**Visit note: 200 W stage motor**

The customer makes small motors and motion components. It wants a servo motor to build on its own lines and sell to makers of wafer probers, where it turns a stage's ball screw through a clamp coupling. Plan for 50,000 a year. It sells in the middle of the market, so cost counts, but not ahead of smooth running.

- **Output:** 200 W at 3,000 rpm, 0.64 N m continuous and 1.9 N m peak, with short runs at 4,500 rpm. No holding brake.
- **Mounting:** standard 60 mm servo face. Pilot 50 h7, 3 mm high; four M5 screws on a 70 mm circle, put in from the motor's side; plain shaft 14 h6, 30 mm out.
- **Shaft load:** 245 N sideways, 25 mm in front of the face, with 98 N inward. Bearings to last 8,000 hours at rated speed under both.
- **Running:** shaft true within 0.03 mm; balance grade G2.5 or better at 4,500 rpm; little cogging.
- **Position:** 17 bits a turn, known at switch-on. Turns must still be counted with the power off.
- **Amplifier (exists):** three phases, 200 V, 1.7 A continuous and 5.5 A peak. It also gives 5 V, a 3.6 V battery line and one RS-485 pair. Two cables of about 300 mm end in its four-way and nine-way latching plugs.
- **Room:** 110 mm behind the face. From the shaft's axis, 34 mm on three sides and 48 mm on the cable side; the cables may bend beyond that. At most 1.2 kg.
- **Place:** a 40 °C room, on an aluminium plate of 250 × 250 × 6 mm. IP44, except where the shaft comes out. The housing's metal must be earthed.

Two limits in the factory. Its toolroom won't keep moulds with more than one side core. Its assemblers are quickly trained, so nothing may be aligned by eye or matched by hand.

---

**1. Loads at the coupling**

- 200 W at 314 rad/s is 0.64 N m.
- I put the bearing centres 5.5 and 60.5 mm behind the face. The side load then puts 245 × 85.5 / 55 = 381 N on the front bearing and 136 N on the rear.

**2. As much core as a 60 mm square allows**

The core is 56.8 mm across, which leaves 1.6 mm to the square's sides, before draft. I compare two housings:

- *Aluminium sleeve, shrunk on.* A 3 mm wall takes 1.4 mm off the slot depth. That is about 4.5 of a coil side's 18.3 mm² of winding room, so copper loss rises by a third. The coil ends and lead joints would still need potting.
- *Resin moulded round the wound core.* It works at this wall, fills the slots and coil ends, and anchors the leads. I take this one.

The body is bakelite, in a heat-conducting, mineral-filled grade of at least 2 W/mK. The flange lies directly on its turned front face, and twelve ribs in the casting lead heat from the coil ends to the mounting plate.

**3. A winding that suits the amplifier**

- Twelve slots and eight poles, with one coil on each tooth and four in series per phase.
- Each coil has 78 turns of 0.4 mm wire. I expect 0.17 mWb a tooth, so torque per ampere is 1.5 × 4 pole pairs × 4 × 78 × 0.00017 × √2 = 0.45 N m; I reckon with 0.44. Rated torque takes 1.5 A.
- A 3.8 mm tooth in a 30 mm stack has about 109 mm² of iron, with 4% lost to the sheets' coating, and so carries about 1.6 T.
- A phase has 3.6 ohms, so copper loss is 3 × 1.5² × 3.6 = 24 W cold and about 34 W warm.

Separately wound teeth would pack more copper, but put twelve joints in the magnetic path and the bore. One-piece laminations keep the bore round. The price is a 1.2 mm lane in each slot for the winding needle.

**4. A rotor that doesn't cog or shake**

- Twelve slots and eight poles cog 24 times a turn, every 15°. Two rows of magnets, staggered by 7.5°, cancel the main part. Dogs on one core enter a slot in the next and set that angle, so nobody measures it.
- At 4,500 rpm each 2.6 g magnet pulls outward with about 7 N. It is bonded between ribs and banded with aramid. The rotor is 29.1 mm across in a 30 mm bore, an air gap of 0.45 mm.
- A sintered bronze ring at each end is drilled to balance. Bronze doesn't short the magnets' ends.

**5. Clamping and earthing without trusting resin**

Resin creeps under a screw. Four steel tubes, 5 × 0.8 mm, are therefore welded into grooves in the core's back and faced flush with the body. M3 tie screws run through them and clamp the bare faces of flange and rear bracket on their ends. The same contacts earth both castings to the core, where the earth lead is joined.

The rear bearing's 136 N tips the front joint by 136 × 51.5 mm = 7 N m. Across the narrower 30 mm screw spacing that is 117 N a screw, and the inward load and wave washer add 37 N. A class 8.8 M3, tightened to half its 2,900 N proof load, keeps the joint shut.

**6. Shaft and bearings**

- 6002 in front, 6001 behind. The rear one locates. Locating at the front would put flange, body and bracket lengths into the encoder's gap.
- The front bearing slides in its seat under a 50 N wave washer.
- The C45 shaft is weakest in the 13.6 mm grinding undercut at the face: 245 × 25.5 mm on 247 mm³ is 25 MPa. Sharp corners may treble that; C45 bears about 280 MPa in rotating bending.

**7. 17 bits beside a strong magnet**

One count is 0.0027°.

- *Magnetic chip on the shaft's end.* It is small and cheap, but divides one field turn into 131,072 parts. A stray field of 0.1% shifts it by about 20 counts.
- *Optical disc with 512 lines.* It divides each line by only 256. I take this, with a code track for the absolute position.

The line pitch is 0.17 mm at 13.5 mm radius, and the gap is 0.8 mm. If tolerances open it to 1.3 mm, a 3° beam spreads 0.07 mm, 0.4 of a pitch.

Crush ribs centre the encoder base, and dowels place the detector. A camera station has to centre the disc on its track while its bond sets. The disc may sit at any angle, because the test stand stores the zero. The three encoder screws are unevenly spaced, so the stack fits the bracket one way only.

A 0.5 mm air gap under the rear bracket slows heat from the winding.

**8. Cables and splashes**

- Four power leads are moulded into a block on the body's side, behind a rubber bush.
- The shielded encoder cable has a crimped ferrule behind its grommet, wider than the cover's hole. Its cores make one loop under the cover, so the plug can be reached with the cover held aside.
- The cover seals on a gasket squeezed by a fifth, with an O-ring under each screw collar.

**How the pieces are made**

At 50,000 a year, dies and moulds pay for nearly everything.

- Flange and rear bracket: die cast A380 with draft and 0.4 mm stock on turned faces.
- Laminations, bearing retainer, screw collars: stamped.
- Slot insulation: PA6 V0, heat-stabilised, moulded on the welded stack, cored from both ends.
- Body: moulded round the wired core, then its ends and registers are turned.
- Shaft: cold formed, turned, ground between centres.
- Rotor cores and balance rings: sintered, with reamed bores.
- Encoder base and emitter ring: PPS-GF40. Cover: PBT-GF30 V0, one side core for the cable hole.
- Disc hub: turned in free-cutting steel, with bore and disc seat in one chucking.
- Bush and grommet: moulded rubber. Gasket: cut from sheet.
- Clamping tubes: parted off from S235 tube. The three circuit boards: FR4.
- Cover screws: headed and rolled, as 43 mm is an odd length.
- Bought: bearings, magnets, disc, LED, connectors, circlip, wave washer, tie screws.

**Order of assembly**

1. Weld stack, tubes and earth tag; mould the insulation; press in the posts; wind.
2. Thread the leads through their bush, solder them and the connection ring, test, mould the body, turn it.
3. Press rings and cores on the shaft; bond and band the magnets; balance; magnetise.
4. Clamp the rear bearing in its bracket, press in the rotor, fit the circlip.
5. Guide the rotor in from behind; add front bearing, wave washer, flange and tie screws.
6. Fit base with detector, hub with disc, emitter ring, main board.
7. Plug in the cable and close the cover.
8. Test insulation and earth, store the zero, run.

For service, four screws free the cover, and three more free the main board, which unplugs. A new disc or board needs its zero stored again.

**Check against the brief**

- *Continuous torque:* met by calculation as far as current goes: 0.66 N m at 1.5 A before iron and bearing drag, with 1.7 A available. The heat is judged below.
- *Peak torque:* to be tested. 4.8 A would give 2.1 N m without saturation; I expect 1.9.
- *4,500 rpm:* met by calculation. The winding makes 0.44 × 471 / 3 = 69 V a phase, 120 V between lines, which leaves 80 V for its own drop. Peak torque at that speed is to be tested.
- *Mounting face:* met, with pilot 50 h7 × 3, 70 mm circle and shaft 14 h6 × 30. The cover's lip leaves 4.2 mm round each screw's axis and an M5 cap head needs 4.25, so the screws go in from the open corner, not straight past the lip.
- *Bearing life:* met by calculation for fatigue; a grease that lasts at about 100 °C in the rear bearing is still to be chosen and tested. The front bearing reaches (5,600 / 381)³ million turns, 17,600 h; the rear, with 98 N inward and the washer's 50 N, about 20,000 h; the pair about 10,000 h, against 8,000.
- *Shaft true to 0.03:* not shown. The shaft itself is held to 0.02, but an ordinary front bearing's 0.01 grows to 0.014 halfway out, which makes 0.034. Class P5 bearings and a closer shaft limit must be worked out, then tested.
- *Balance:* G1 once each ring is drilled to within 0.25 g mm. Hub and disc go on afterwards, so G2.5 for the whole rotor is to be tested.
- *Cogging, 17 bits, counting with the power off:* to be tested.
- *Amplifier's lines and plugs:* met: phases and earth by the four-way plug, 5 V, battery and RS-485 by the nine-way, on cables of about 300 mm.
- *Amplifier's currents:* 1.5 A continuous, of 1.7, is met by calculation; the 4.8 A peak, of 5.5, is to be tested with the peak torque.
- *Room:* met. 99.7 of 110 mm to the cover screws' heads, 30.25 of 34 mm at the sides, 42.5 of 48 mm at the grommet.
- *Mass:* about 1.0 kg, an estimate; to be weighed.
- *40 °C room:* to be tested. I estimate 125 °C at the winding's hottest spot, against 130 allowed. This is the tightest margin. It depends on the resin's conductivity and on a nylon grade that lasts at that heat; both grades must be fixed before release. There is no temperature sensor, so the amplifier has to reckon the heat from the current; I must ask the buyer whether it does.
- *IP44:* to be tested. The joints between body and castings have no gasket; a bead of sealant has to be added there, clear of the tubes' ends.
- *Earth:* met by four metal contacts, tested on every motor.
- *Side cores:* met; no mould needs more than one.
- *Skill:* partly met. Centring the disc needs the camera station, which is still to be proved. The rear bracket and the cover also fit half a turn round, so each needs a keyed fixture.
- *Cost:* not costed.

Two trade-offs remain. The wide rotor has about 0.19 kg cm² of inertia, more than a slim one. The amplifier's battery must be changed with the 5 V on, or the turn count is lost.

design.py (build123d, millimetres) builds the pieces and their assembly, and ends with product, the parts list, where each made piece names the folder of its shop programs. Its other words: bodies: what moves as one, the first standing still; joins: how the copies of a body hold; joints: a tree, each at 0 in the pose drawn; flexible: thin and springy; cables: drawn only; order: each copy with the way it comes from, and how far; show: about six seconds of the product at work; stands: false if it is held, hung or bolted down; mounted: what a wall, door or bench holds; part_of: the larger machine; in_place: wound, tied or threaded where it sits; carries: the load of its use; yearly: how many are made in a year; spec: the ratings, loads, sizes and flows of such a product; drives: what moves each axis; tolerances: datums, sizes and fits that matter, by piece. Part 1 of 2:

FILE: design.py
"""AC servo motor, 200 W, 60 mm flange: resin-moulded stator, surface-magnet rotor, absolute optical encoder, two pigtails."""
import functools
import math

from build123d import *


# Every piece is built along z, which points rearward; x is the near side and -y the cable side.
# Sizes that end in _AT are distances behind the mounting face.

# ---- Mounting face: 60 mm servo flange, pilot 50 h7, four M5 screws on a 70 circle, shaft 14 h6 x 30
AXIS_HEIGHT = 66
FRAME = 60
FRAME_CORNER_R = 3.5
EAR_T = 7
FLANGE_T = 9
PILOT_D, PILOT_H = 50, 3
BOLT_CIRCLE, MOUNT_HOLE_D = 70, 5.8
BOLT_XY = BOLT_CIRCLE / 2 / math.sqrt(2)
SHAFT_D, SHAFT_OUT = 14, 30

# ---- Section of body, band and cover: a square with a relief for each mounting screw
RELIEF_R = 4.8
RELIEF_TOP_FLARE, RELIEF_SIDE_FLARE = 8, 24
EDGE_R = 0.8
BODY_L, BODY_DRAFT = 45.5, 0.5
BAND_T, BAND_INSET = 4.5, 0.1
BRACKET_AT = FLANGE_T + BODY_L
COVER_AT = BRACKET_AT + BAND_T
LENGTH = 99.5

# ---- Shop allowances and threads
STOCK = 0.4  # left on cast and moulded faces that are turned
LEAD_IN = 0.4
CAST_DRAFT, CORE_DRAFT = 1.5, 3
CAST_FILLET, MOULD_FILLET = 0.8, 0.5
M3, M3_CLEAR, M3_CORE = 3, 3.4, 2.5
SPIGOT_H, SPIGOT_WALL, SPIGOT_PLAY, REGISTER_DEPTH = 2, 2, 0.02, 2.2

# ---- Bearings: bore, outside, width, outside of the inner ring
FRONT_BEARING = (15, 32, 9, 20.4)  # 6002 ZZ C3
REAR_BEARING = (12, 28, 8, 17.1)  # 6001 ZZ C3
FRONT_BEARING_AT = 1
REAR_BEARING_AT = 56.5
REAR_BEARING_END = REAR_BEARING_AT + REAR_BEARING[2]
WAVE_OD, WAVE_ID, WAVE_T, WAVE_H = 31.6, 26.4, 0.4, 1.6  # working height; 3 when free
WAVE_AT = FRONT_BEARING_AT - WAVE_H
CLIP_GROOVE_D, CLIP_GROOVE_W, CLIP_T = 11.5, 1.1, 1  # DIN 471 12 x 1

# ---- Flange
STEP_SETBACK, STEP_PAD_W, STEP_BLEND = 0.4, 8, 0.5
FRONT_SEAT_D = FRONT_BEARING[1]  # H7, so the outer ring slides under the wave washer
FRONT_REGISTER_D = FRONT_SEAT_D + 2 * SPIGOT_WALL
FLANGE_HUB_D, FLANGE_RIM_D = 40, 48.6
FLANGE_RIB_T, FLANGE_POCKET_AT = 4.2, 2.2  # a rib takes the heat from the end of each coil
SHAFT_HOLE_D = 14.6
TIE_XY, TIE_L = (15, 25.8), 55  # each lies behind a tooth
TIE_SEAT_D, TIE_SEAT_DEPTH = 6, 4.5
TIE_WASHER_D, TIE_WASHER_T = 5.5, 0.45  # pressed flat from 0.7; it keeps the castings pressed on the spacers

# ---- Stator: 12 slots, 8 poles. 0.17 mWb a tooth and 78 turns give 0.44 N m per ampere, with 3.6 ohms a phase; teeth and yoke carry 1.6 T.
SLOTS = 12
SLOT_PITCH = 360 / SLOTS
CORE_D, BORE_D = 56.8, 30
SHEET_T, SHEETS = 0.5, 60
STACK_L = SHEETS * SHEET_T
STACK_AT = 16
STACK_END = STACK_AT + STACK_L
TOOTH_W, SLOT_OPENING, TIP_R, TIP_LAND_W = 3.8, 1.6, 16, 3  # the lining's lips end square on a land behind the tips
TOOTH_NECK_R, SLOT_FLOOR_R = 16.5, 25.6  # along the tooth; the floor lies square to it
SLOT_CORNER_R, TIP_CORNER_R, FLOOR_ARCH_R = 0.5, 0.25, 3
SPACER_D, SPACER_WALL, SEAM_R = 5, 0.8, 0.5  # a tube round each tie screw; the four are welded into grooves in the core's back
LINING_T, LINING_DRAFT, LINING_CORNER_R, LIP_GAP = 0.75, 0.5, 0.3, 2.2  # in the middle of the stack, where the mould's cores meet; 0.6 at its ends
CAP_D, CAP_T, CAP_H, CAP_WALL_D, TIP_WALL_H, CAP_DRAFT = 56, 1.5, 5.4, 53.2, 3.6, 0.6
GATE_W, GATE_STUB = 2.5, 0.2  # what is left of the gate on the rear cap's edge
SADDLE_R = 1  # the wire's bed on a tooth's end
COIL_FROM_R, COIL_GAP = 17, 1.2  # the coil stands 1.3 back from the bare iron of the slot's mouth; the gap is the winding needle's
COIL_TO_R = SLOT_FLOOR_R - LINING_T
TURNS, MAGNET_WIRE_D, ENAMELLED_D = 78, 0.4, 0.45  # with its enamel the wire fills 68% of a coil side's 18.3 mm2
POST_R, POST_SPREAD, POST_D, POST_L, POST_GRIP = 26.5, 7.5, 1, 5.5, 0.05  # a post on each side of a tooth, for the coil's start and finish
POST_BOSS_D, POST_BOSS_H, WINDOW_W, WRAP_TURNS = 2.6, 3.2, 2.2, 3
RING_BOARD_OD, RING_BOARD_ID, RING_BOARD_T, RING_BOARD_NOTCH_R = 55.6, 37, 1, 3.4
RING_HOLE_D, PIN_PROUD = 1.3, 0.3  # 1.8 of resin covers the soldered ends
RING_BOARD_AT = STACK_END + CAP_H
POST_FOOT = CAP_H + RING_BOARD_T + PIN_PROUD - POST_L
MANDREL_KEY = 0.1
REAR_REGISTER_D = 34
TIP_POCKET_DEPTH = 1  # room for the cover screws' tips

# ---- Lead block, bush and wires: the leads and their joints are moulded into the body
BLOCK_W, BLOCK_L, BLOCK_R, BLOCK_REACH, BUSH_REACH = 23, 9, 0.5, 37.5, 40.5
BUSH_SETBACK, BUSH_HOLE_D = 0.3, 1.8  # it grips the wires, and the mould shuts on it
BUSH_KEY_W, BUSH_KEY_H, BUSH_KEY_L, BUSH_KEY_FLARE = 18.4, 4.4, 1.5, 20  # a dovetail in the resin
TERMINAL_Y, BARREL_W, BARREL_L, BARREL_NOSE = -30.5, 2.6, 5, 0.8
RING_TAB_XS, RING_TAB_REACH = (-9, 4.2), 32.3
TAG_W, TAG_L, TAG_T, TAG_EYE_D = 2.8, 11, 0.5, 1.3
WIRE_D, WIRE_PITCH = 2.1, 4.8
WIRE_AT = RING_BOARD_AT - BARREL_W / 2
WIRE_XS = [(1.5 - k) * WIRE_PITCH for k in range(4)]  # earth, U, W, V
SLEEVE_D, ENCODER_CABLE_D = 7.7, 6.5

# ---- Rotor
POLES, STAGGER = 8, 7.5
ROTOR_AT, ROW_L = 15, 16  # two rows of magnets
ROTOR_END = ROTOR_AT + 2 * ROW_L
ROTOR_BORE_D, ROTOR_CORE_D, RIB_W, RIB_H = 15, 22.8, 1, 0.5
DOG_R, DOG_L, DOG_W, DOG_H, DOG_SLOT_DEPTH, DOG_PLAY, DOG_DRAFT = 9.6, 2.6, 2.4, 0.6, 0.7, 0.1, 8  # they set the stagger
MAGNET_T, MAGNET_EDGE_T, BOND = 3, 1.2, 0.02
BANDING_T = 0.15  # leaves an air gap of 0.45
BALANCE_D, BALANCE_T, BALANCE_HUB_D, BALANCE_RELIEF = 27, 3, 22, 0.2  # a ring at each end; its rim stands clear of the magnets
TRIM_R, TRIM_D, TRIM_DEPTH, TRIM_ANGLES = 11, 3, 1, (77, 103)  # the balancing holes of a usual rotor; each takes 0.7 g mm
SEAT_AT, SEAT_END = ROTOR_AT - BALANCE_T, ROTOR_END + BALANCE_T
COLLAR_D, SHANK_D = 18, 14.6
JOURNAL_AT = 0.5
JOURNAL_GRIP, CORE_GRIP, STUB_PLAY = 0.005, 0.028, 0.005  # on the diameter; the journals are k5, drawn at the middle of the band
UNDERCUT_W, UNDERCUT_DEPTH = 1, 0.2  # run-out for the grinding wheel
STUB_D, STUB_AT, STUB_L = 8, 67, 8
STUB_THREAD_L, STUB_DRILL_L = 6, 8
CENTRE_D = 3

# ---- Rear bracket and bearing retainer
BRACKET_RECESS, BRACKET_RECESS_D, SHOULDER_D = 0.5, 54.6, 24  # the air gap keeps the winding's heat from the encoder
BRACKET_HUB_D, CLAMP_GAP = 33, 0.15  # even the narrowest outer ring stands proud, so that the retainer bears on it
MOUNT_D, MOUNT_WALL, MOUNT_PILOT_L = 48, 2, 4  # the ring that carries the encoder
RIB_T, BOSS_D = 6.2, 6
RETAINER_R, RETAINER_ANGLES = 17.8, (90, 210, 330)
RETAINER_T, RETAINER_D, RETAINER_EAR_W = 1.2, 32.4, 7
RETAINER_SEAT_D, SPOT_FACE_D = 33.6, 7.5
SHORT_SCREW_L, BLIND_THREAD_L, BLIND_DRILL_L = 6, 6.5, 8.5
RETAINER_THREAD_L, RETAINER_DRILL_L = 5.8, 7.2
FENCE_L, FENCE_T, FENCE_H, FENCE_R = 12, 4.5, 2, 27.5  # ribs that locate gasket and cover

# ---- Encoder: 17 bits absolute, from a code track and a 512-line sine track; the turns are counted on the amplifier's battery
BASE_AT, BASE_T, BASE_D, BASE_HOLE_D = 68.5, 2, 51.6, 14
SKIRT_H, RIM_H, RIM_GAP, SKIRT_PLAY, RIM_PLAY = 2.5, 1, 5, 0.5, 0.3
SKIRT_RIBS, SKIRT_RIB_D, SKIRT_GRIP = 6, 1.2, 0.04  # crush ribs centre the base without play
ENCODER_SCREW_R, ENCODER_SCREW_ANGLES, ENCODER_SCREW_L = 20.3, (30, 150, 250), 20  # uneven, so all fits one way only
DETECTOR_AT = BASE_AT + BASE_T
DETECTOR_T, DETECTOR_W, DETECTOR_FROM_Y, DETECTOR_R = 1, 25, 8, 22.5
DETECTOR_SCREWS = [(-8.5, 17), (8.5, 17)]
DOWEL_XY, DOWEL_D, DOWEL_HOLE_D, DOWEL_SLOT_L = (10, 10.4), 1.5, 1.55, 2.1  # a hole and a slot locate the detector
TAPPING_D, TAPPING_L, TAPPING_PILOT_D, TAPPING_CLEAR_D = 2.2, 6.5, 1.8, 2.5
TAPPING_BOSS_D, TAPPING_BOSS_H = 4.4, 3.6
TRACK_R = 13.5
CHIP_H, DISC_GAP = 1, 0.8  # all tolerances together move the gap 0.5 each way; at its widest the beam blurs 0.4 of a pitch
DISC_AT = DETECTOR_AT + DETECTOR_T + CHIP_H + DISC_GAP
DISC_D, DISC_BORE_D, DISC_T = 32, 12, 1  # centred on its track while the bond sets; the hub is free to grow in the bore
HUB_D, HUB_FLANGE_D, HUB_FLANGE_T, HUB_L, HUB_END_T, HUB_CHAMFER = 11.7, 17.6, 1.5, 10, 1.5, 0.3
HUB_LAND_D, GLUE_GAP = 14, 0.1
RING_D, RING_WALL, RING_H, RING_BOSS_D = 49, 1.5, 11, 6
SHELF_AT, SHELF_T, SHELF_W, SHELF_FROM_Y = 75.3, 1.5, 16, 9.6
LED_D, LED_FLANGE_D, LED_FLANGE_T, LED_CAN_L, LED_LENS_H, LED_LEAD_PITCH = 4.7, 5.4, 0.5, 4.3, 1, 2.54  # TO-46 with a collimating lens
LED_BORE_D, LED_SEAT_AT, LED_TUBE_D, LED_HOLE_D = 4.75, 80.7, 7.1, 0.7
MAIN_BOARD_AT = DETECTOR_AT + RING_H
MAIN_BOARD_T, BOARD_HOLE_D = 1.6, 3.2
MAIN_BOARD_END = MAIN_BOARD_AT + MAIN_BOARD_T
HEADER_PINS, HEADER_PITCH, HEADER_Y, HEADER_HOLE_D = 9, 1.27, 19.8, 0.65
HEADER_WINDOW, HEADER_PIN_W, HEADER_TAIL_L = (12.4, 3), 0.4, 2.3
PIN_SOCKET_H, PIN_SOCKET_IN = 4.4, 3
SOCKET_W, SOCKET_L, SOCKET_H, SOCKET_MOUTH_Y = 13.3, 7, 6, -8  # Molex CLIK-Mate, 6 ways, side entry
CRIMP_PLUG_W, CRIMP_PLUG_L, CRIMP_PLUG_H, CRIMP_PLUG_IN, CRIMP_PLUG_GRIP = 10.4, 8, 4.2, 5.4, 0.05

# ---- Encoder cover
COVER_WALL = 1.7
COVER_INSET, COVER_DRAFT = 0.3, 0.6
COVER_DROP = 1  # the cable side stands proud
LIP_T, LIP_PROUD, LIP_OUT = 2.7, 0.6, 0.25
CROWN_R, CROWN_W, STRIP_DROP = 180, 38.4, 1.6
RECESS_AT, RECESS_X, RECESS_Y, RECESS_R = 95.3, 21.3, 8.3, 3
STEP_DRAFT, BACK_EDGE_R = 5, 0.4
COVER_SCREW_XY, COVER_SCREW_L = (26, 14.5), 43
COVER_SCREW_HEAD_D, COVER_SCREW_HEAD_H = 5.4, 2.3
COVER_SCREW_SHANK_D, COVER_SCREW_THREAD_L = 2.67, 10  # longer than any standard M3 pan head, so it is headed and rolled
CROSS_L, CROSS_W, CROSS_DEPTH = 3, 0.7, 1.4
SEAT_H, WASHER_D, WASHER_HOLE_D, WASHER_T = 0.6, 6.5, 3.2, 1.5
GASKET_INSET, GASKET_W, GASKET_T, REBATE_DEPTH = 0.9, 1.55, 1.5, 1.2  # squeezed by a fifth
REBATE_INSET, GROOVE_INSET = 0.8, 2.9
PILLAR_D, PILLAR_DRAFT = 5.9, 0.5  # a pillar under each screw stands on the bracket; the screws take 0.25 N m
O_RING_BORE, O_RING_CORD, O_RING_POCKET_D, O_RING_POCKET_DEPTH = 2.5, 1, 4.9, 0.8  # under each collar
OUTLET_AT, OUTLET_HOLE_D = 88, 9
GROMMET_W, GROMMET_L, GROMMET_REACH = 18, 13, 42.5
GROMMET_BEAD_D, GROMMET_BEAD_T = 11.5, 1.5
GROMMET_NECK_D, GROMMET_BORE_D = 9.2, 6.1  # squeezed by a fifth between hole and cable
FERRULE_D, FERRULE_L, FERRULE_FLANGE_D = 7.3, 4, 11  # the flange is wider than the cover's hole
LEAD_D, LEAD_PITCH = 1, 1.5  # the encoder cable's cores
LABEL_W, LABEL_YS, LABEL_T = 21, (-1.5, -18.5), 0.1

# ---- Plugs at the ends of the pigtails
PLUG_PITCH, PLUG_BODY_L, PLUG_NOSE_L = 4.2, 13, 10.5  # Mini-Universal Mate-N-Lok

BOTTOM = (Align.CENTER, Align.CENTER, Align.MIN)
TOP = (Align.CENTER, Align.CENTER, Align.MAX)
TOOTH_ANGLES = [k * SLOT_PITCH for k in range(SLOTS)]
POST_ANGLES = [a + side * POST_SPREAD for a in TOOTH_ANGLES for side in (1, -1)]
TAG_ANGLE = 270 + math.degrees(math.asin(WIRE_XS[0] / CORE_D * 2))


def tan(angle):
    return math.tan(math.radians(angle))


def polar(radius, angle):
    return radius * math.cos(math.radians(angle)), radius * math.sin(math.radians(angle))


def four(x, y):
    return [(x, y), (-x, y), (-x, -y), (x, -y)]


def turned(points):
    """The solid of revolution about z of an outline of (radius, z) or (radius, z, corner radius)."""
    with BuildPart() as part:
        with BuildSketch(Plane.XZ) as section:
            Polygon(*[p[:2] for p in points], align=None)
            for r, z, corner in (p for p in points if len(p) == 3):
                fillet(section.vertices().sort_by_distance((r, z, 0))[0], corner)
        revolve(axis=Axis.Z)
    return part.part


def tube(outside, inside, low, high):
    return turned([(inside / 2, low), (outside / 2, low), (outside / 2, high), (inside / 2, high)])


def pin(d, tip, root, lean):
    """A drafted pin or boss: d across at its tip, thicker toward its root."""
    return turned([(0, tip), (d / 2, tip), (d / 2 + abs(root - tip) * tan(lean), root), (0, root)])


def blended(d, tip, root, lean, blend):
    """A drafted boss that runs into its wall with a fillet."""
    foot, sunk = d / 2 + abs(root - tip) * tan(lean), root + math.copysign(0.1, root - tip)
    return turned([(0, tip), (d / 2, tip), (foot, root, blend), (foot + blend, root), (foot + blend, sunk), (0, sunk)])


def drafted(sketch, start, end, angle):
    """A sketch drawn from z = start to z = end; its sides lean in on the way by the angle, or out if that is negative."""
    way = 1 if end > start else -1
    with BuildPart() as part:
        extrude(sketch.moved(Pos(Z=start)), amount=abs(end - start), dir=(0, 0, way))
        if angle:
            draft([f for f in part.faces() if abs(f.normal_at().Z) < 0.5], Plane((0, 0, start), z_dir=(0, 0, way)), angle)
    return part.part


def rounded(width, depth, r, centre=(0, 0)):
    with BuildSketch() as sketch:
        with Locations(centre):
            RectangleRounded(width, depth, r)
    return sketch.sketch


def drilled(d, depth):
    """A blind hole from z = 0 downward, with the drill's point."""
    return turned([(0, 0), (d / 2, 0), (d / 2, -depth), (0, -depth - d / 2 / tan(59))])


def ribbed_pockets(inside_r, outside_r, rib_angles, rib_t, top, floor):
    """The cored pockets between a casting's hub and rim, which leave a rib at each angle."""
    with BuildSketch() as mouths:
        Circle(outside_r)
        Circle(inside_r, mode=Mode.SUBTRACT)
        with Locations(*[Rot(Z=a) for a in rib_angles]):
            Rectangle(FRAME, rib_t, align=(Align.MIN, Align.CENTER), mode=Mode.SUBTRACT)
        fillet(mouths.vertices(), 1.2)
    with BuildPart() as pockets:
        add([drafted(mouth, top, floor, CORE_DRAFT) for mouth in mouths.faces()])
        fillet(pockets.edges().group_by(Axis.Z)[0], 0.6)
    return pockets.part


def section(inset=0.0, relief_inset=0.0, edge_r=EDGE_R, drop=0.0):
    """The motor's cross-section, so much inside the 60 mm square and so much inside the reliefs."""
    r = RELIEF_R + relief_inset
    centre = Vector(BOLT_XY, BOLT_XY)
    top, side = (centre + Vector(*polar(r, a)) for a in (180 + RELIEF_TOP_FLARE, 270 - RELIEF_SIDE_FLARE))
    top_end, side_end = top + Vector(*polar(15, 90 + RELIEF_TOP_FLARE)), side + Vector(*polar(15, -RELIEF_SIDE_FLARE))
    with BuildSketch() as relief:
        with BuildLine():
            ThreePointArc(top, centre + Vector(*polar(r, 225)), side)
            Polyline(side, side_end, (side_end.X, top_end.Y), top_end, top)
        make_face()
        mirror(about=Plane.YZ)
        mirror(about=Plane.XZ)
    with BuildSketch() as outline:
        with Locations((0, -drop / 2)):
            Rectangle(FRAME - 2 * inset, FRAME - 2 * inset + drop)
        add(relief.sketch, mode=Mode.SUBTRACT)
        if edge_r:
            fillet([v for v in outline.vertices() if max(abs(v.X), abs(v.Y)) > FRAME / 2 - inset - 0.001], edge_r)
    return outline.sketch


# ---------------------------------------------------------------- flange
def flange_casting():
    """The die casting, with stock on the faces that are turned and cores for the holes that are drilled."""
    rear, spigot_r = FLANGE_T + STOCK, FRONT_REGISTER_D / 2
    spigot_end, nose = FLANGE_T + SPIGOT_H + STOCK, -PILOT_H - STOCK
    with BuildSketch() as step:
        add(section(-1, 0, 0))
        for side in (1, -1):  # the step's sides stand back, but for a pad in the middle
            with Locations(*[(side * (FRAME / 2 - STEP_SETBACK + 2), y * (STEP_PAD_W / 2 + 10)) for y in (1, -1)]):
                Rectangle(4, 20, mode=Mode.SUBTRACT)
    with BuildPart() as flange:
        add(drafted(step.sketch, EAR_T, rear, CAST_DRAFT))
        with Locations((0, 0, EAR_T)):
            Box(2 * FRAME, 2 * FRAME, 2 * EAR_T, align=TOP)
        fillet([e for e in flange.edges().filter_by_position(Axis.Z, EAR_T, EAR_T)
                if max(abs((e @ 0.5).X), abs((e @ 0.5).Y)) < FRAME / 2 - 2 * STEP_SETBACK], STEP_BLEND)  # the reliefs blend into the ears
        add(drafted(rounded(FRAME, FRAME, FRAME_CORNER_R), -STOCK, rear, 1), mode=Mode.INTERSECT)
        add(blended(PILOT_D + 2 * STOCK, nose, -STOCK, CAST_DRAFT, CAST_FILLET))
        add(blended(2 * (spigot_r + STOCK), spigot_end, rear, CAST_DRAFT, CAST_FILLET))
        seat_r, floor = FRONT_SEAT_D / 2 - STOCK, WAVE_AT + STOCK
        add(turned([(0, nose), (SHAFT_HOLE_D / 2 - STOCK - 0.15, nose), (SHAFT_HOLE_D / 2 - STOCK, floor), (seat_r - 0.4, floor, 0.8), (seat_r, spigot_end),
                    (0, spigot_end)]), mode=Mode.SUBTRACT)  # bearing seat
        add(ribbed_pockets(FLANGE_HUB_D / 2, FLANGE_RIM_D / 2, TOOTH_ANGLES, FLANGE_RIB_T, rear, FLANGE_POCKET_AT), mode=Mode.SUBTRACT)
        with Locations(*four(BOLT_XY, BOLT_XY)):
            add(pin(MOUNT_HOLE_D - 1.2, EAR_T, -STOCK, 2), mode=Mode.SUBTRACT)
        with Locations(*four(*TIE_XY)):
            add(pin(TIE_SEAT_D - 1, TIE_SEAT_DEPTH - STOCK, -STOCK, CORE_DRAFT), mode=Mode.SUBTRACT)
            add(pin(M3_CLEAR - 0.8, rear, TIE_SEAT_DEPTH - STOCK, 2), mode=Mode.SUBTRACT)
    return flange.part


def make_flange():
    far, c, pilot_r, seat_r = FRAME, LEAD_IN, PILOT_D / 2, FRONT_SEAT_D / 2
    spigot_r, spigot_end = (FRONT_REGISTER_D - SPIGOT_PLAY) / 2, FLANGE_T + SPIGOT_H
    with BuildPart() as flange:
        add(flange_casting())
        add(turned([(SHAFT_HOLE_D / 2, -PILOT_H), (pilot_r - c, -PILOT_H), (pilot_r, c - PILOT_H), (pilot_r, 0), (far, 0), (far, FLANGE_T),
                    (spigot_r, FLANGE_T), (spigot_r, spigot_end - c), (spigot_r - c, spigot_end),
                    (seat_r + c, spigot_end), (seat_r, spigot_end - c), (seat_r, WAVE_AT), (SHAFT_HOLE_D / 2, WAVE_AT)]), mode=Mode.INTERSECT)
        with Locations(*four(BOLT_XY, BOLT_XY)):
            Cylinder(MOUNT_HOLE_D / 2, EAR_T, align=BOTTOM, mode=Mode.SUBTRACT)
        with Locations(*four(*TIE_XY)):
            Cylinder(TIE_SEAT_D / 2, TIE_SEAT_DEPTH, align=BOTTOM, mode=Mode.SUBTRACT)
            Cylinder(M3_CLEAR / 2, FLANGE_T, align=BOTTOM, mode=Mode.SUBTRACT)
    return flange.part


# ---------------------------------------------------------------- stator
def beside_tooth(along, across):
    """A point beside a tooth, seen from the slot whose centre line is +x."""
    return tuple(Vector(along, -across).rotate(Axis.Z, SLOT_PITCH / 2))[:2]


def beside_lane(along, width):
    """Where a line square to the tooth meets the side of a lane down the middle of the slot."""
    return along / math.cos(math.radians(SLOT_PITCH / 2)) - width / 2 * tan(SLOT_PITCH / 2), width / 2


def slot_outline():
    """One slot along +x, from inside the bore, as (x, y, corner radius)."""
    half = [(BORE_D / 2 - 1, SLOT_OPENING / 2, 0), (TIP_R, SLOT_OPENING / 2, TIP_CORNER_R), (TIP_R, TIP_LAND_W / 2, TIP_CORNER_R),
            (*beside_tooth(TOOTH_NECK_R, TOOTH_W / 2), TIP_CORNER_R), (*beside_tooth(SLOT_FLOOR_R, TOOTH_W / 2), SLOT_CORNER_R)]
    return [(x, -y, r) for x, y, r in half] + [(*beside_lane(SLOT_FLOOR_R, 0), FLOOR_ARCH_R)] + half[::-1]


def notched(outside, corner_r=0.0):
    """A disc with a groove for each spacer."""
    with BuildSketch() as outline:
        Circle(outside / 2)
        with Locations(*four(*TIE_XY)):
            Circle(SPACER_D / 2, mode=Mode.SUBTRACT)
        if corner_r:
            fillet([v for v in outline.vertices() if abs(v.Y) > 1], corner_r)
    return outline.sketch


def bore_outline():
    with BuildSketch() as outline, Locations(Rot(Z=SLOT_PITCH / 2)):
        Circle(BORE_D / 2)
    return outline.sketch


def core_outline():
    return notched(CORE_D, SLOT_CORNER_R)


def rounded_polygon(corners):
    """Corners are (x, y, radius)."""
    with BuildSketch() as outline:
        Polygon(*[p[:2] for p in corners], align=None)
        for x, y, r in corners:
            if r:
                fillet(outline.vertices().sort_by_distance((x, y, 0))[0], r)
    return outline.sketch


@functools.cache
def core_section():
    with BuildSketch() as ring:
        add(core_outline())
        add(bore_outline(), mode=Mode.SUBTRACT)
        with PolarLocations(0, SLOTS, SLOT_PITCH / 2):
            add(rounded_polygon(slot_outline()), mode=Mode.SUBTRACT)
    return ring.sketch


def make_lamination():
    with BuildPart() as lamination:
        extrude(core_section(), amount=SHEET_T, dir=(0, 0, 1))
    return lamination.part


def make_tie_spacer():
    """It spans the body, so that the tie screw clamps flange and bracket metal on metal, and earths both to the core."""
    return tube(SPACER_D, SPACER_D - 2 * SPACER_WALL, 0, BODY_L)


def winding_room():
    """What the lining leaves of the slot along +x, in the middle of the stack."""
    flank, r = TOOTH_W / 2 + LINING_T, LINING_CORNER_R
    half = [(BORE_D / 2 - 1, LIP_GAP / 2, 0), (*beside_lane(COIL_FROM_R, LIP_GAP), r), (*beside_tooth(COIL_FROM_R, flank), r), (*beside_tooth(COIL_TO_R, flank), r)]
    return rounded_polygon([(x, -y, r) for x, y, r in half] + [(*beside_lane(COIL_TO_R, 0), FLOOR_ARCH_R - LINING_T)] + half[::-1])


def slot_resin():
    """What the resin fills of each slot: its mouth, and the winding needle's lane."""
    half = [(BORE_D / 2 - 1, SLOT_OPENING / 2), (TIP_R, SLOT_OPENING / 2), (TIP_R, LIP_GAP / 2), beside_lane(COIL_FROM_R, LIP_GAP),
            beside_lane(COIL_FROM_R, COIL_GAP), beside_lane(COIL_TO_R, COIL_GAP)]
    with BuildSketch() as resin:
        with PolarLocations(0, SLOTS, SLOT_PITCH / 2):
            Polygon(*[(x, -y) for x, y in half], *half[::-1], align=None)
    return resin.sketch


def cap_walls(posts, lean=0.0):
    """The walls between which the coil ends lie: one on each tooth tip, and one round the outside, which at the rear has a boss and a window for each post."""
    with BuildSketch() as outside:
        Circle(CAP_WALL_D / 2)
    with BuildSketch() as inside:
        RegularPolygon(COIL_TO_R, SLOTS, major_radius=False, rotation=SLOT_PITCH / 2)
    with BuildSketch() as tips:
        RegularPolygon(COIL_FROM_R, SLOTS, major_radius=False, rotation=SLOT_PITCH / 2)
        add(bore_outline(), mode=Mode.SUBTRACT)
        with PolarLocations(0, SLOTS, SLOT_PITCH / 2):
            Rectangle(COIL_TO_R, LIP_GAP + STACK_L * tan(LINING_DRAFT), align=(Align.MIN, Align.CENTER), mode=Mode.SUBTRACT)
    with BuildPart() as walls:
        add(drafted(outside.sketch, CAP_T, CAP_H, lean))
        add(drafted(inside.sketch, CAP_T, CAP_H, -lean), mode=Mode.SUBTRACT)
        add([drafted(tip, CAP_T, TIP_WALL_H, lean) for tip in tips.faces()])
        if posts:
            with PolarLocations(POST_R, 2 * SLOTS, POST_SPREAD):
                add(pin(POST_BOSS_D - 2 * (POST_BOSS_H - CAP_T) * tan(lean), POST_BOSS_H, CAP_T, lean))
                add(drafted(rounded(2 * WINDOW_W, WINDOW_W, 0.2), POST_BOSS_H, CAP_H, -lean), mode=Mode.SUBTRACT)
    return walls.part


def coil_former():
    """The insulated tooth, as the wire runs round it."""
    return rounded(TOOTH_W + 2 * LINING_T, STACK_L + 2 * CAP_T, SADDLE_R)


def make_stator_insulation():
    """Moulded on the welded stack in one shot: a cap on each end, and between them a seamless lining in every slot; z = 0 is the middle of the stack."""
    end = STACK_L / 2
    with BuildPart() as edges:  # what rounds a tooth's ends for the wire
        with Locations((COIL_FROM_R, 0, 0)):
            Box(COIL_TO_R - COIL_FROM_R, TOOTH_W + 2 * LINING_T, STACK_L + 2 * CAP_H, align=(Align.MIN, Align.CENTER, Align.CENTER))
        with Locations(Plane.YZ):
            add(drafted(coil_former(), 0, CORE_D, 0), mode=Mode.SUBTRACT)
    with BuildPart() as room:  # cored from both ends
        add([drafted(winding_room(), 0, way * (end + CAP_H), -LINING_DRAFT) for way in (1, -1)])
    with BuildPart() as insulation:
        with BuildSketch(), PolarLocations(0, SLOTS, SLOT_PITCH / 2):
            add(rounded_polygon(slot_outline()))
        extrude(amount=end, both=True)
        with BuildSketch(Plane.XY.offset(end), Plane.XY.offset(-end - CAP_T)):  # the caps' plates
            add(notched(CAP_D))
            add(bore_outline(), mode=Mode.SUBTRACT)
        extrude(amount=CAP_T, dir=(0, 0, 1))
        with Locations((0, 0, end)):
            add(cap_walls(True, CAP_DRAFT))
        with Locations(Location((0, 0, -end), (0, 180, 0))):
            add(cap_walls(False, CAP_DRAFT))
        with PolarLocations(0, SLOTS, SLOT_PITCH / 2):
            add(room.part, mode=Mode.SUBTRACT)
        with PolarLocations(0, SLOTS):
            add(edges.part, mode=Mode.SUBTRACT)
        with Locations(*[(*polar(POST_R, a), end + POST_FOOT) for a in POST_ANGLES]):
            Cylinder((POST_D - POST_GRIP) / 2, CAP_H, align=BOTTOM, mode=Mode.SUBTRACT)
    return insulation.part


def make_winding_post():
    r, c = POST_D / 2, 0.25
    return turned([(0, 0), (r - c, 0), (r, c), (r, POST_L - c), (r - c, POST_L), (0, POST_L)])


@functools.cache
def coil_bundle():
    """The outside of the coil on the tooth along +x; z = 0 is the middle of the stack."""
    half = COIL_TO_R * tan(SLOT_PITCH / 2) - COIL_GAP / 2 / math.cos(math.radians(SLOT_PITCH / 2))
    build = half - TOOTH_W / 2 - LINING_T
    with BuildPart() as bundle:
        with Locations(Plane.YZ):
            add(drafted(rounded(2 * half, STACK_L + 2 * (CAP_T + build), SADDLE_R + build), COIL_TO_R, COIL_FROM_R, SLOT_PITCH / 2))
    return bundle.part


def make_coil():
    """Its start and finish pass through the rear cap's windows, and are wrapped round their posts."""
    former, wrap = coil_former(), STACK_L / 2 + POST_BOSS_H
    with BuildPart() as coil:
        add(coil_bundle())
        with Locations(Plane.YZ):
            add(drafted(former, 0, COIL_TO_R, 0), mode=Mode.SUBTRACT)
            for end, way in ((COIL_TO_R, -1), (COIL_FROM_R, 1)):  # clear of the lining's corners
                add(drafted(former, end + way * LINING_CORNER_R, end, -30), mode=Mode.SUBTRACT)
        with Locations(*[Location((*polar(POST_R, a), wrap), (0, 0, a)) for a in (POST_SPREAD, -POST_SPREAD)]):
            add(tube(POST_D + 2 * ENAMELLED_D, POST_D, 0, WRAP_TURNS * ENAMELLED_D))
            with Locations((-POST_D / 2 - ENAMELLED_D / 2, 0, ENAMELLED_D)):
                Cylinder(ENAMELLED_D / 2, POST_R - COIL_TO_R, rotation=(0, -90, 0), align=BOTTOM)
    return coil.part


TERMINALS_XY = [(x, TERMINAL_Y) for x in WIRE_XS[1:]]


def ring_board_outline():
    with BuildSketch() as outline:
        Circle(RING_BOARD_OD / 2)
        with Locations((RING_TAB_XS[0], -RING_TAB_REACH)):  # a tab reaches into the lead block
            Rectangle(RING_TAB_XS[1] - RING_TAB_XS[0], RING_TAB_REACH, align=Align.MIN)
        fillet([v for v in outline.vertices() if v.Y < -1], 1)
        Circle(RING_BOARD_ID / 2, mode=Mode.SUBTRACT)
        with Locations(*four(*TIE_XY)):
            Circle(RING_BOARD_NOTCH_R, mode=Mode.SUBTRACT)
    return outline.sketch


def make_connection_ring():
    with BuildPart() as board:
        extrude(ring_board_outline(), amount=RING_BOARD_T, dir=(0, 0, 1))
        with Locations(*[polar(POST_R, a) for a in POST_ANGLES], *TERMINALS_XY):
            Hole(RING_HOLE_D / 2)
    return board.part


def make_terminal_pin():
    """Crimped on a lead's conductor and insulation; z = 0 lies under the board, and the lead leaves toward -y."""
    with BuildPart() as terminal:
        with Locations((0, BARREL_NOSE)):
            Box(BARREL_W, BARREL_L, BARREL_W, align=(Align.CENTER, Align.MAX, Align.MAX))
        fillet(terminal.edges().filter_by(Axis.Y).group_by(Axis.Z)[0], 1)
        with BuildSketch(Plane.XZ.offset(BARREL_NOSE)), Locations((0, -BARREL_W / 2)):
            Circle(WIRE_D / 2)
        extrude(amount=BARREL_L, mode=Mode.SUBTRACT)
        Cylinder(POST_D / 2, RING_BOARD_T + PIN_PROUD, align=BOTTOM)
    return terminal.part


def make_earth_tag():
    """x = 0 lies on the core's back, and the earth lead is soldered through the eye at z = 0."""
    with BuildPart() as tag:
        with BuildSketch(Plane.YZ):
            Circle(TAG_W / 2)
            Rectangle(TAG_W, TAG_L - TAG_W / 2, align=(Align.CENTER, Align.MAX))
            Circle(TAG_EYE_D / 2, mode=Mode.SUBTRACT)
        extrude(amount=TAG_T)
    return tag.part


def make_lead_bush():
    """z = 0 is the wires' level."""
    front, flare = BRACKET_AT - BLOCK_L - WIRE_AT, BUSH_KEY_L * tan(BUSH_KEY_FLARE)
    with BuildPart() as bush:
        with Locations((0, -BUSH_REACH, front)):
            Box(BLOCK_W, BUSH_REACH - BLOCK_REACH, BLOCK_L - BUSH_SETBACK, align=(Align.CENTER, Align.MIN, Align.MIN))
        fillet(bush.edges().filter_by(Axis.Y).group_by(Axis.Z)[0], BLOCK_R)
        with BuildSketch():
            with Locations((0, -BLOCK_REACH)):
                Polygon((-BUSH_KEY_W / 2, 0), (BUSH_KEY_W / 2, 0), (BUSH_KEY_W / 2 + flare, BUSH_KEY_L), (-BUSH_KEY_W / 2 - flare, BUSH_KEY_L), align=None)
        extrude(amount=BUSH_KEY_H / 2, both=True)
        with BuildSketch(Plane.XZ):
            with Locations(*[(x, 0) for x in WIRE_XS]):
                Circle(BUSH_HOLE_D / 2)
        extrude(amount=BUSH_REACH, mode=Mode.SUBTRACT)
    return bush.part


@functools.cache
def wound_stator():
    """The wound and wired core with its leads and bush as one solid, as it stands in the body's mould; z = 0 is the body's front face."""
    front, rear, level = STACK_AT - FLANGE_T, STACK_END - FLANGE_T, WIRE_AT - FLANGE_T
    with BuildPart() as unit:
        for outside, beyond in ((CORE_D, 0), (CAP_D, CAP_T)):
            with BuildSketch(Plane.XY.offset(front - beyond)) as ring:
                Circle(outside / 2)
                with Locations(*four(*TIE_XY)):
                    Circle(SPACER_D / 2)
                fillet([v for v in ring.vertices() if abs(v.Y) > 1 and abs(math.hypot(v.X, v.Y) - outside / 2) < 0.001], SEAM_R)
                with Locations(*four(*TIE_XY)):
                    Circle(SPACER_D / 2 - SPACER_WALL, mode=Mode.SUBTRACT)
                add(bore_outline(), mode=Mode.SUBTRACT)
                add(slot_resin(), mode=Mode.SUBTRACT)
            extrude(amount=STACK_L + 2 * beyond, dir=(0, 0, 1))
        with Locations(Location((0, 0, front), (0, 180, 0))):
            add(cap_walls(False))
        with Locations((0, 0, rear)):
            add(cap_walls(True))
            with Locations((CAP_D / 2, 0)):
                Box(2 * GATE_STUB, GATE_W, CAP_T, align=BOTTOM)
        with Locations(*four(*TIE_XY)):
            add(make_tie_spacer())
        with Locations(*[Location((0, 0, (front + rear) / 2), (0, 0, a)) for a in TOOTH_ANGLES]):
            add(coil_bundle())
            with Locations((COIL_TO_R, 0, STACK_L / 2 + CAP_H)):  # the wedge under the board, which the resin doesn't reach
                Box(4.4, 8.4, 2.5, align=(Align.MAX, Align.CENTER, Align.MAX))
        with PolarLocations(POST_R, 2 * SLOTS, POST_SPREAD), Locations((0, 0, rear + POST_BOSS_H)):  # the posts with their wraps and solder
            Cylinder(POST_BOSS_D / 2, CAP_H - POST_BOSS_H, align=BOTTOM)
            Box(WINDOW_W, WINDOW_W, CAP_H - POST_BOSS_H, align=(Align.MAX, Align.CENTER, Align.MIN))
            Cylinder(POST_D / 2, POST_FOOT + POST_L - POST_BOSS_H, align=BOTTOM)
        extrude(ring_board_outline().moved(Pos(Z=rear + CAP_H)), amount=RING_BOARD_T, dir=(0, 0, 1))
        with Locations(*[(*xy, rear + CAP_H) for xy in TERMINALS_XY]):
            add(make_terminal_pin())
        with Locations(Location((*polar(CORE_D / 2, TAG_ANGLE), level), (0, 0, TAG_ANGLE))):
            Box(2 * TAG_T, TAG_W, TAG_L - TAG_W / 2, align=TOP)  # the earth tag's seams
            add(make_earth_tag())
        with Locations((0, 0, level)):
            add(make_lead_bush())
        for x, (_, y) in zip(WIRE_XS, (polar(CORE_D / 2 - TAG_T, TAG_ANGLE), *TERMINALS_XY)):
            with Locations((x, y, level)):
                Cylinder(WIRE_D / 2, BUSH_REACH + y, rotation=(90, 0, 0), align=BOTTOM)
    return unit.part


def lead_block():
    """The resin round the leads and their joints; z = 0 is the body's front face."""
    front, rear, half = BODY_L - BLOCK_L, BODY_L + STOCK, BLOCK_W / 2
    foot = half - (rear - front) * tan(1)
    with BuildPart() as block:
        with BuildSketch(Plane.XZ.offset(CORE_D / 2)) as profile:
            Polygon((-foot, front), (foot, front), (half, rear), (-half, rear), align=None)
            fillet(profile.vertices().group_by(Axis.Y)[0], BLOCK_R)
        extrude(amount=BLOCK_REACH - CORE_D / 2)
    return block.part


def body_moulding():
    """The resin as it leaves the mould, the stator's room not yet taken out; both ends and registers have stock."""
    rear = BODY_L + STOCK
    with BuildPart() as body:
        add(drafted(section(), rear, -STOCK, BODY_DRAFT))
        add(lead_block())
        for end in (0, BODY_L):  # the mandrel's keys, which run in the slots' mouths, taper
            add(pin(BORE_D + MANDREL_KEY, STACK_AT - FLANGE_T - TIP_WALL_H / 2, end, BODY_DRAFT), mode=Mode.SUBTRACT)
        add(pin(FRONT_REGISTER_D - 2 * STOCK, REGISTER_DEPTH - STOCK, -STOCK, 1), mode=Mode.SUBTRACT)
        add(pin(REAR_REGISTER_D - 2 * STOCK, BODY_L - REGISTER_DEPTH + STOCK, rear, 1), mode=Mode.SUBTRACT)
        with Locations(*[(*xy, -STOCK) for xy in four(*TIE_XY)]):  # the mould's pins carry the spacers, and shut on their ends
            Cylinder(SPACER_D / 2, rear + STOCK, align=BOTTOM, mode=Mode.SUBTRACT)
        with Locations(*four(*COVER_SCREW_XY)):
            add(pin(M3_CLEAR + 0.2, BODY_L - TIP_POCKET_DEPTH, rear, 1), mode=Mode.SUBTRACT)
    return body.part


def make_stator_body():
    far, c, front_r, rear_r = FRAME, LEAD_IN, FRONT_REGISTER_D / 2, REAR_REGISTER_D / 2
    with BuildPart() as body:
        add(body_moulding())
        add(turned([(0, REGISTER_DEPTH), (front_r, REGISTER_DEPTH), (front_r, c), (front_r + c, 0), (far, 0), (far, BODY_L), (rear_r + c, BODY_L),
                    (rear_r, BODY_L - c), (rear_r, BODY_L - REGISTER_DEPTH), (0, BODY_L - REGISTER_DEPTH)]), mode=Mode.INTERSECT)
        add(wound_stator(), mode=Mode.SUBTRACT)
    return body.part


# ---------------------------------------------------------------- rotor
def shaft_outline(stock=0.0):
    """The shaft from tip to stub as (radius, z), with so much grinding stock on its seats; z = 0 is the mounting face."""
    c, w, deep = LEAD_IN, UNDERCUT_W, UNDERCUT_DEPTH
    out, front, core = SHAFT_D / 2 + stock, (FRONT_BEARING[0] + JOURNAL_GRIP) / 2 + stock, (ROTOR_BORE_D + CORE_GRIP) / 2 + stock
    rear, stub = (REAR_BEARING[0] + JOURNAL_GRIP) / 2 + stock, (STUB_D - STUB_PLAY) / 2 + stock
    collar_at, end, groove = FRONT_BEARING_AT + FRONT_BEARING[2], STUB_AT + STUB_L, CLIP_GROOVE_D / 2

    def undercut(r, z, way):
        return [(r, z - way * w), (r - stock - deep, z - way * w), (r - stock - deep, z)][::way]

    return [(out - stock - 0.5, -SHAFT_OUT), (out, stock + 0.5 - SHAFT_OUT), *undercut(out, JOURNAL_AT, 1), (out, JOURNAL_AT), (front, FRONT_BEARING_AT),
            *undercut(front, collar_at, 1), (COLLAR_D / 2, collar_at), (COLLAR_D / 2, SEAT_AT), *undercut(core, SEAT_AT, -1),
            (core, SEAT_END), (SHANK_D / 2, SEAT_END + 1), (SHANK_D / 2, REAR_BEARING_AT), *undercut(rear, REAR_BEARING_AT, -1),
            (rear, REAR_BEARING_END), (groove, REAR_BEARING_END), (groove, REAR_BEARING_END + CLIP_GROOVE_W), (rear, REAR_BEARING_END + CLIP_GROOVE_W),
            (rear, STUB_AT - stock - c), (rear - stock - c, STUB_AT), *undercut(stub, STUB_AT, -1), (stub, end - stock - c), (stub - stock - c, end)]


def make_shaft():
    end = STUB_AT + STUB_L
    with BuildPart() as shaft:
        add(turned([(0, CENTRE_D / 2 / tan(30) - SHAFT_OUT), (CENTRE_D / 2, -SHAFT_OUT), *shaft_outline(),
                    (M3 / 2 + 0.3, end), (M3 / 2, end - 0.3 / tan(30)), (M3 / 2, end - STUB_THREAD_L), (M3_CORE / 2, end - STUB_THREAD_L),
                    (M3_CORE / 2, end - STUB_DRILL_L), (0, end - STUB_DRILL_L - M3_CORE / 2 / tan(70))]))  # a centre at each end, M3 for the disc hub
    return shaft.part


def rotor_core_section():
    with BuildSketch() as outline:
        Circle(ROTOR_CORE_D / 2)
        with PolarLocations(ROTOR_CORE_D / 2, POLES, 180 / POLES):  # ribs space the magnets and drive them
            RectangleRounded(2 * RIB_H, RIB_W, 0.2)
    return outline.sketch


def dog_slot():
    return drafted(rounded(2 * ROTOR_CORE_D, DOG_W + DOG_PLAY, 0.4), 0, DOG_SLOT_DEPTH, DOG_DRAFT)


def make_rotor_core():
    """Two dogs on its rear face enter the next core's slots, which turns that by the stagger."""
    r, c = ROTOR_BORE_D / 2, LEAD_IN
    with BuildPart() as core:
        extrude(rotor_core_section(), amount=ROW_L)
        with PolarLocations(DOG_R, 2):
            add(drafted(rounded(DOG_L, DOG_W, 0.4), ROW_L, ROW_L + DOG_H, DOG_DRAFT))
        with Locations(Rot(Z=-STAGGER)):
            add(dog_slot(), mode=Mode.SUBTRACT)
        add(turned([(0, 0), (r + c, 0), (r, c), (r, ROW_L - c), (r + c, ROW_L), (0, ROW_L)]), mode=Mode.SUBTRACT)
    return core.part


def balance_ring_blank():
    """The ring before the rotor is balanced; z = 0 lies on a rotor core, and the slot takes the rear core's dogs."""
    r, hub_r, c = ROTOR_BORE_D / 2, BALANCE_HUB_D / 2, LEAD_IN
    with BuildPart() as ring:
        add(turned([(r, c), (r + c, 0), (hub_r, 0), (hub_r + BALANCE_RELIEF, BALANCE_RELIEF), (BALANCE_D / 2, BALANCE_RELIEF), (BALANCE_D / 2, BALANCE_T),
                    (r + c, BALANCE_T), (r, BALANCE_T - c)]))
        add(dog_slot(), mode=Mode.SUBTRACT)
    return ring.part


def make_balance_ring():
    """The finished rotor is spun, and drilled here on its heavy side until each ring is within 0.25 g mm: grade G1 at 4,500 rpm."""
    with BuildPart() as ring:
        add(balance_ring_blank())
        with Locations(*[(*polar(TRIM_R, a), BALANCE_T) for a in TRIM_ANGLES]):
            add(drilled(TRIM_D, TRIM_DEPTH), mode=Mode.SUBTRACT)
    return ring.part


def make_magnet():
    """Crowned to two fifths of its thickness at the edges, against cogging."""
    r, side = ROTOR_CORE_D / 2 + BOND, RIB_W / 2 + BOND
    foot = Vector(math.sqrt(r * r - side * side), -side).rotate(Axis.Z, 180 / POLES)
    edge = foot + Vector(*polar(MAGNET_EDGE_T, 180 / POLES))
    with BuildPart() as magnet:
        with BuildSketch():
            with BuildLine():
                ThreePointArc((foot.X, -foot.Y), (r, 0), foot)
                Line(foot, edge)
                ThreePointArc(edge, (ROTOR_CORE_D / 2 + MAGNET_T, 0), (edge.X, -edge.Y))
                Line((edge.X, -edge.Y), (foot.X, -foot.Y))
            make_face()
        extrude(amount=ROW_L)
    return magnet.part


def make_magnet_band():
    inside = ROTOR_CORE_D + 2 * MAGNET_T
    return tube(inside + 2 * BANDING_T, inside, 0, 2 * ROW_L)

def make_inner_ring(bore, outside, width, land):
    return turned([(bore / 2, 0.3), (bore / 2 + 0.3, 0), (land / 2, 0), (land / 2, width), (bore / 2 + 0.3, width), (bore / 2, width - 0.3)])


def make_outer_ring(bore, outside, width, land):
    """With its two shields, which stand back from the faces."""
    r, shield, gap = outside / 2, outside / 2 - 0.16 * (outside - bore), land / 2 + 0.1
    return turned([(gap, 0.3), (shield, 0.3), (shield, 0), (r - 0.3, 0), (r, 0.3), (r, width - 0.3), (r - 0.3, width), (shield, width), (shield, width - 0.3), (gap, width - 0.3)])


def make_wave_washer():
    def wave(radius):
        rise = (WAVE_H - WAVE_T) / 2
        return Edge.make_spline([(*polar(radius, a), rise + rise * math.cos(math.radians(3 * a))) for a in range(0, 360, 10)], periodic=True)

    with BuildPart() as washer:
        extrude(Face.make_surface_from_curves(wave(WAVE_ID / 2), wave(WAVE_OD / 2)), amount=WAVE_T, dir=(0, 0, 1))
    return washer.part


def make_circlip():
    r, back, lug, gap, eye = CLIP_GROOVE_D / 2, 1.8, 3.3, 3.3, 1.7
    with BuildPart() as clip:
        with BuildSketch():
            with Locations((0, 0.2 * back)):
                Circle(r + 0.8 * back)
            with Locations((0, -0.6 * r)):
                Rectangle(3 * gap, r + lug, align=(Align.CENTER, Align.MAX))
            Circle(r + lug, mode=Mode.INTERSECT)
            Circle(r, mode=Mode.SUBTRACT)
            Rectangle(gap, 2 * r, align=(Align.CENTER, Align.MAX), mode=Mode.SUBTRACT)
            with Locations(*[polar(r + lug / 2, 270 + a) for a in (-27, 27)]):
                Circle(eye / 2, mode=Mode.SUBTRACT)
        extrude(amount=CLIP_T)
    return clip.part


# ---------------------------------------------------------------- rear bracket
SEAT_Z = REAR_BEARING_AT - BRACKET_AT
HUB_Z = REAR_BEARING_END - CLAMP_GAP - BRACKET_AT
MOUNT_Z = BASE_AT - BRACKET_AT
RETAINER_SCREWS = [polar(RETAINER_R, a) for a in RETAINER_ANGLES]
ENCODER_SCREWS = [polar(ENCODER_SCREW_R, a) for a in ENCODER_SCREW_ANGLES]


def bracket_casting():
    """The die casting; z = 0 is the face that lies on the stator body."""
    spigot_r, seat_r, mount_r = REAR_REGISTER_D / 2, REAR_BEARING[1] / 2 - STOCK, MOUNT_D / 2
    nose, hub, top, lean = -SPIGOT_H - STOCK, HUB_Z + STOCK, MOUNT_Z + STOCK, tan(CORE_DRAFT)
    with BuildSketch() as recess:
        Circle(BRACKET_RECESS_D / 2)
    with BuildPart() as bracket:
        add(drafted(section(BAND_INSET, BAND_INSET), -STOCK, BAND_T, 1))
        add(drafted(recess.sketch, -STOCK, BRACKET_RECESS, 3 * CORE_DRAFT), mode=Mode.SUBTRACT)
        add(blended(2 * (spigot_r + STOCK), nose, BRACKET_RECESS, CAST_DRAFT, BRACKET_RECESS))
        add(turned([(0, nose), (spigot_r - SPIGOT_WALL, nose), (spigot_r - SPIGOT_WALL - (BRACKET_RECESS - nose) * lean, BRACKET_RECESS, 0.5), (0, BRACKET_RECESS)]),
            mode=Mode.SUBTRACT)
        add(blended(2 * (mount_r + STOCK), top, BAND_T, CAST_DRAFT, CAST_FILLET))
        floor_r = mount_r - MOUNT_WALL - (top - hub) * lean
        add(turned([(0, top), (0, hub), (floor_r, hub, 0.5), (mount_r - MOUNT_WALL, top)]), mode=Mode.SUBTRACT)
        add(ribbed_pockets(BRACKET_HUB_D / 2, floor_r - 0.6, (*RETAINER_ANGLES, *ENCODER_SCREW_ANGLES), RIB_T, hub, BAND_T), mode=Mode.SUBTRACT)  # the ribs take the screws
        with Locations(*ENCODER_SCREWS):
            add(pin(BOSS_D, top, hub, 2))
        add(turned([(0, BRACKET_RECESS), (SHOULDER_D / 2 - STOCK - 0.1, BRACKET_RECESS), (SHOULDER_D / 2 - STOCK, SEAT_Z + STOCK), (seat_r - 0.3, SEAT_Z + STOCK, 0.8),
                    (seat_r, hub), (0, hub)]), mode=Mode.SUBTRACT)  # bearing seat
        with PolarLocations(FENCE_R - FENCE_T / 2, 4):
            add(drafted(rounded(FENCE_T, FENCE_L, 0.8), BAND_T, BAND_T + FENCE_H, CORE_DRAFT))
    return bracket.part


def tapped(thread_l, drill_l):
    """A blind M3 hole from z = 0 downward."""
    return turned([(0, 0), (M3 / 2, 0), (M3 / 2, -thread_l), (M3_CORE / 2, -thread_l), (M3_CORE / 2, -drill_l), (0, -drill_l - M3_CORE / 2 / tan(70))])


def make_rear_bracket():
    far, c, seat_r, mount_r = FRAME, LEAD_IN, REAR_BEARING[1] / 2, MOUNT_D / 2
    spigot_r, pilot = (REAR_REGISTER_D - SPIGOT_PLAY) / 2, MOUNT_Z - MOUNT_PILOT_L
    with BuildPart() as bracket:
        add(bracket_casting())
        add(turned([(SHOULDER_D / 2, -SPIGOT_H), (spigot_r - c, -SPIGOT_H), (spigot_r, c - SPIGOT_H), (spigot_r, 0), (far, 0), (far, pilot), (mount_r, pilot),
                    (mount_r, MOUNT_Z - c), (mount_r - c, MOUNT_Z), (seat_r + c, MOUNT_Z), (seat_r + c, HUB_Z), (seat_r, HUB_Z - c), (seat_r, SEAT_Z),
                    (SHOULDER_D / 2, SEAT_Z)]), mode=Mode.INTERSECT)
        with Locations((0, 0, HUB_Z)):  # the retainer's seat
            Cylinder(RETAINER_SEAT_D / 2, 2 * STOCK, align=BOTTOM, mode=Mode.SUBTRACT)
        with Locations(*[(*p, HUB_Z) for p in RETAINER_SCREWS]):
            Cylinder(SPOT_FACE_D / 2, 2 * STOCK, align=BOTTOM, mode=Mode.SUBTRACT)
            add(tapped(RETAINER_THREAD_L, RETAINER_DRILL_L), mode=Mode.SUBTRACT)
        with Locations(*four(*TIE_XY), *four(*COVER_SCREW_XY)):
            Hole(M3 / 2)
        with Locations(*[(*p, MOUNT_Z) for p in ENCODER_SCREWS]):
            add(tapped(BLIND_THREAD_L, BLIND_DRILL_L), mode=Mode.SUBTRACT)
    return bracket.part


def retainer_outline():
    with BuildSketch() as outline:
        Circle(RETAINER_D / 2)
        for angle in RETAINER_ANGLES:
            SlotCenterPoint(polar(RETAINER_R / 2, angle), polar(RETAINER_R, angle), RETAINER_EAR_W)
        fillet([v for v in outline.vertices() if abs(math.hypot(v.X, v.Y) - RETAINER_D / 2) < 0.001 and abs(v.Y) > 0.001], 0.8)
    return outline.sketch


def make_bearing_retainer():
    with BuildPart() as retainer:
        extrude(retainer_outline(), amount=RETAINER_T, dir=(0, 0, 1))
        Hole(SHOULDER_D / 2)
        with Locations(*RETAINER_SCREWS):
            Hole(M3_CLEAR / 2)
    return retainer.part


# ---------------------------------------------------------------- encoder
HEADER_HOLES = [((k - (HEADER_PINS - 1) / 2) * HEADER_PITCH, HEADER_Y) for k in range(HEADER_PINS)]
DOWELS = [(side * DOWEL_XY[0], DOWEL_XY[1]) for side in (-1, 1)]
LED_HOLES = [(side * LED_LEAD_PITCH / 2, TRACK_R) for side in (-1, 1)]


def make_encoder_base():
    r, skirt_r, rim_r = BASE_D / 2, (MOUNT_D + SKIRT_PLAY) / 2, (RING_D + RIM_PLAY) / 2
    with BuildPart() as base:
        add(turned([(BASE_HOLE_D / 2, 0), (skirt_r, 0, MOULD_FILLET), (skirt_r, 0.3 - SKIRT_H), (skirt_r + 0.3, -SKIRT_H), (r, -SKIRT_H), (r - 0.1, BASE_T + RIM_H),
                    (rim_r + 0.3, BASE_T + RIM_H), (rim_r, BASE_T + RIM_H - 0.3), (rim_r, BASE_T), (BASE_HOLE_D / 2 + 0.05, BASE_T)]))
        with PolarLocations((MOUNT_D - SKIRT_GRIP + SKIRT_RIB_D) / 2, SKIRT_RIBS):
            add(turned([(0, 0), (SKIRT_RIB_D / 2, 0), (SKIRT_RIB_D / 2, 0.8 - SKIRT_H), (0.2, 0.3 - SKIRT_H), (0, 0.3 - SKIRT_H)]))
        with Locations(*[(*xy, BASE_T) for xy in DOWELS]):
            add(turned([(0, 0), (DOWEL_D / 2, 0), (DOWEL_D / 2, DETECTOR_T - 0.1), (DOWEL_D / 2 - 0.3, DETECTOR_T + 0.2), (0, DETECTOR_T + 0.2)]))
        with Locations(*DETECTOR_SCREWS):
            add(blended(TAPPING_BOSS_D, -TAPPING_BOSS_H, 0, 1, MOULD_FILLET))
            add(pin(TAPPING_PILOT_D, -TAPPING_BOSS_H, BASE_T, 0.5), mode=Mode.SUBTRACT)
        with Locations(*ENCODER_SCREWS):
            add(pin(M3_CLEAR, 0, BASE_T, 1), mode=Mode.SUBTRACT)
        add(drafted(rounded(*HEADER_WINDOW, 0.5, (0, HEADER_Y)), 0, BASE_T, -1), mode=Mode.SUBTRACT)
        with Locations((0, r, BASE_T)):  # a gap in the rim, for the stub of the emitter ring's gate
            Box(RIM_GAP, RIM_GAP, RIM_H, align=BOTTOM, mode=Mode.SUBTRACT)
    return base.part


def detector_outline():
    with BuildSketch() as outline:
        with Locations((0, DETECTOR_FROM_Y)):
            Rectangle(DETECTOR_W, DETECTOR_R, align=(Align.CENTER, Align.MIN))
        Circle(DETECTOR_R, mode=Mode.INTERSECT)
        fillet(outline.vertices(), 1)
    return outline.sketch


def make_detector_board():
    with BuildPart() as board:
        extrude(detector_outline(), amount=DETECTOR_T, dir=(0, 0, 1))
        with Locations(*DETECTOR_SCREWS):
            Hole(TAPPING_CLEAR_D / 2)
        with BuildSketch():
            with Locations(DOWELS[0]):
                Circle(DOWEL_HOLE_D / 2)
            with Locations(DOWELS[1]):
                SlotOverall(DOWEL_SLOT_L, DOWEL_HOLE_D)
        extrude(amount=DETECTOR_T, mode=Mode.SUBTRACT)
        with Locations(*HEADER_HOLES):
            Hole(HEADER_HOLE_D / 2)
    return board.part
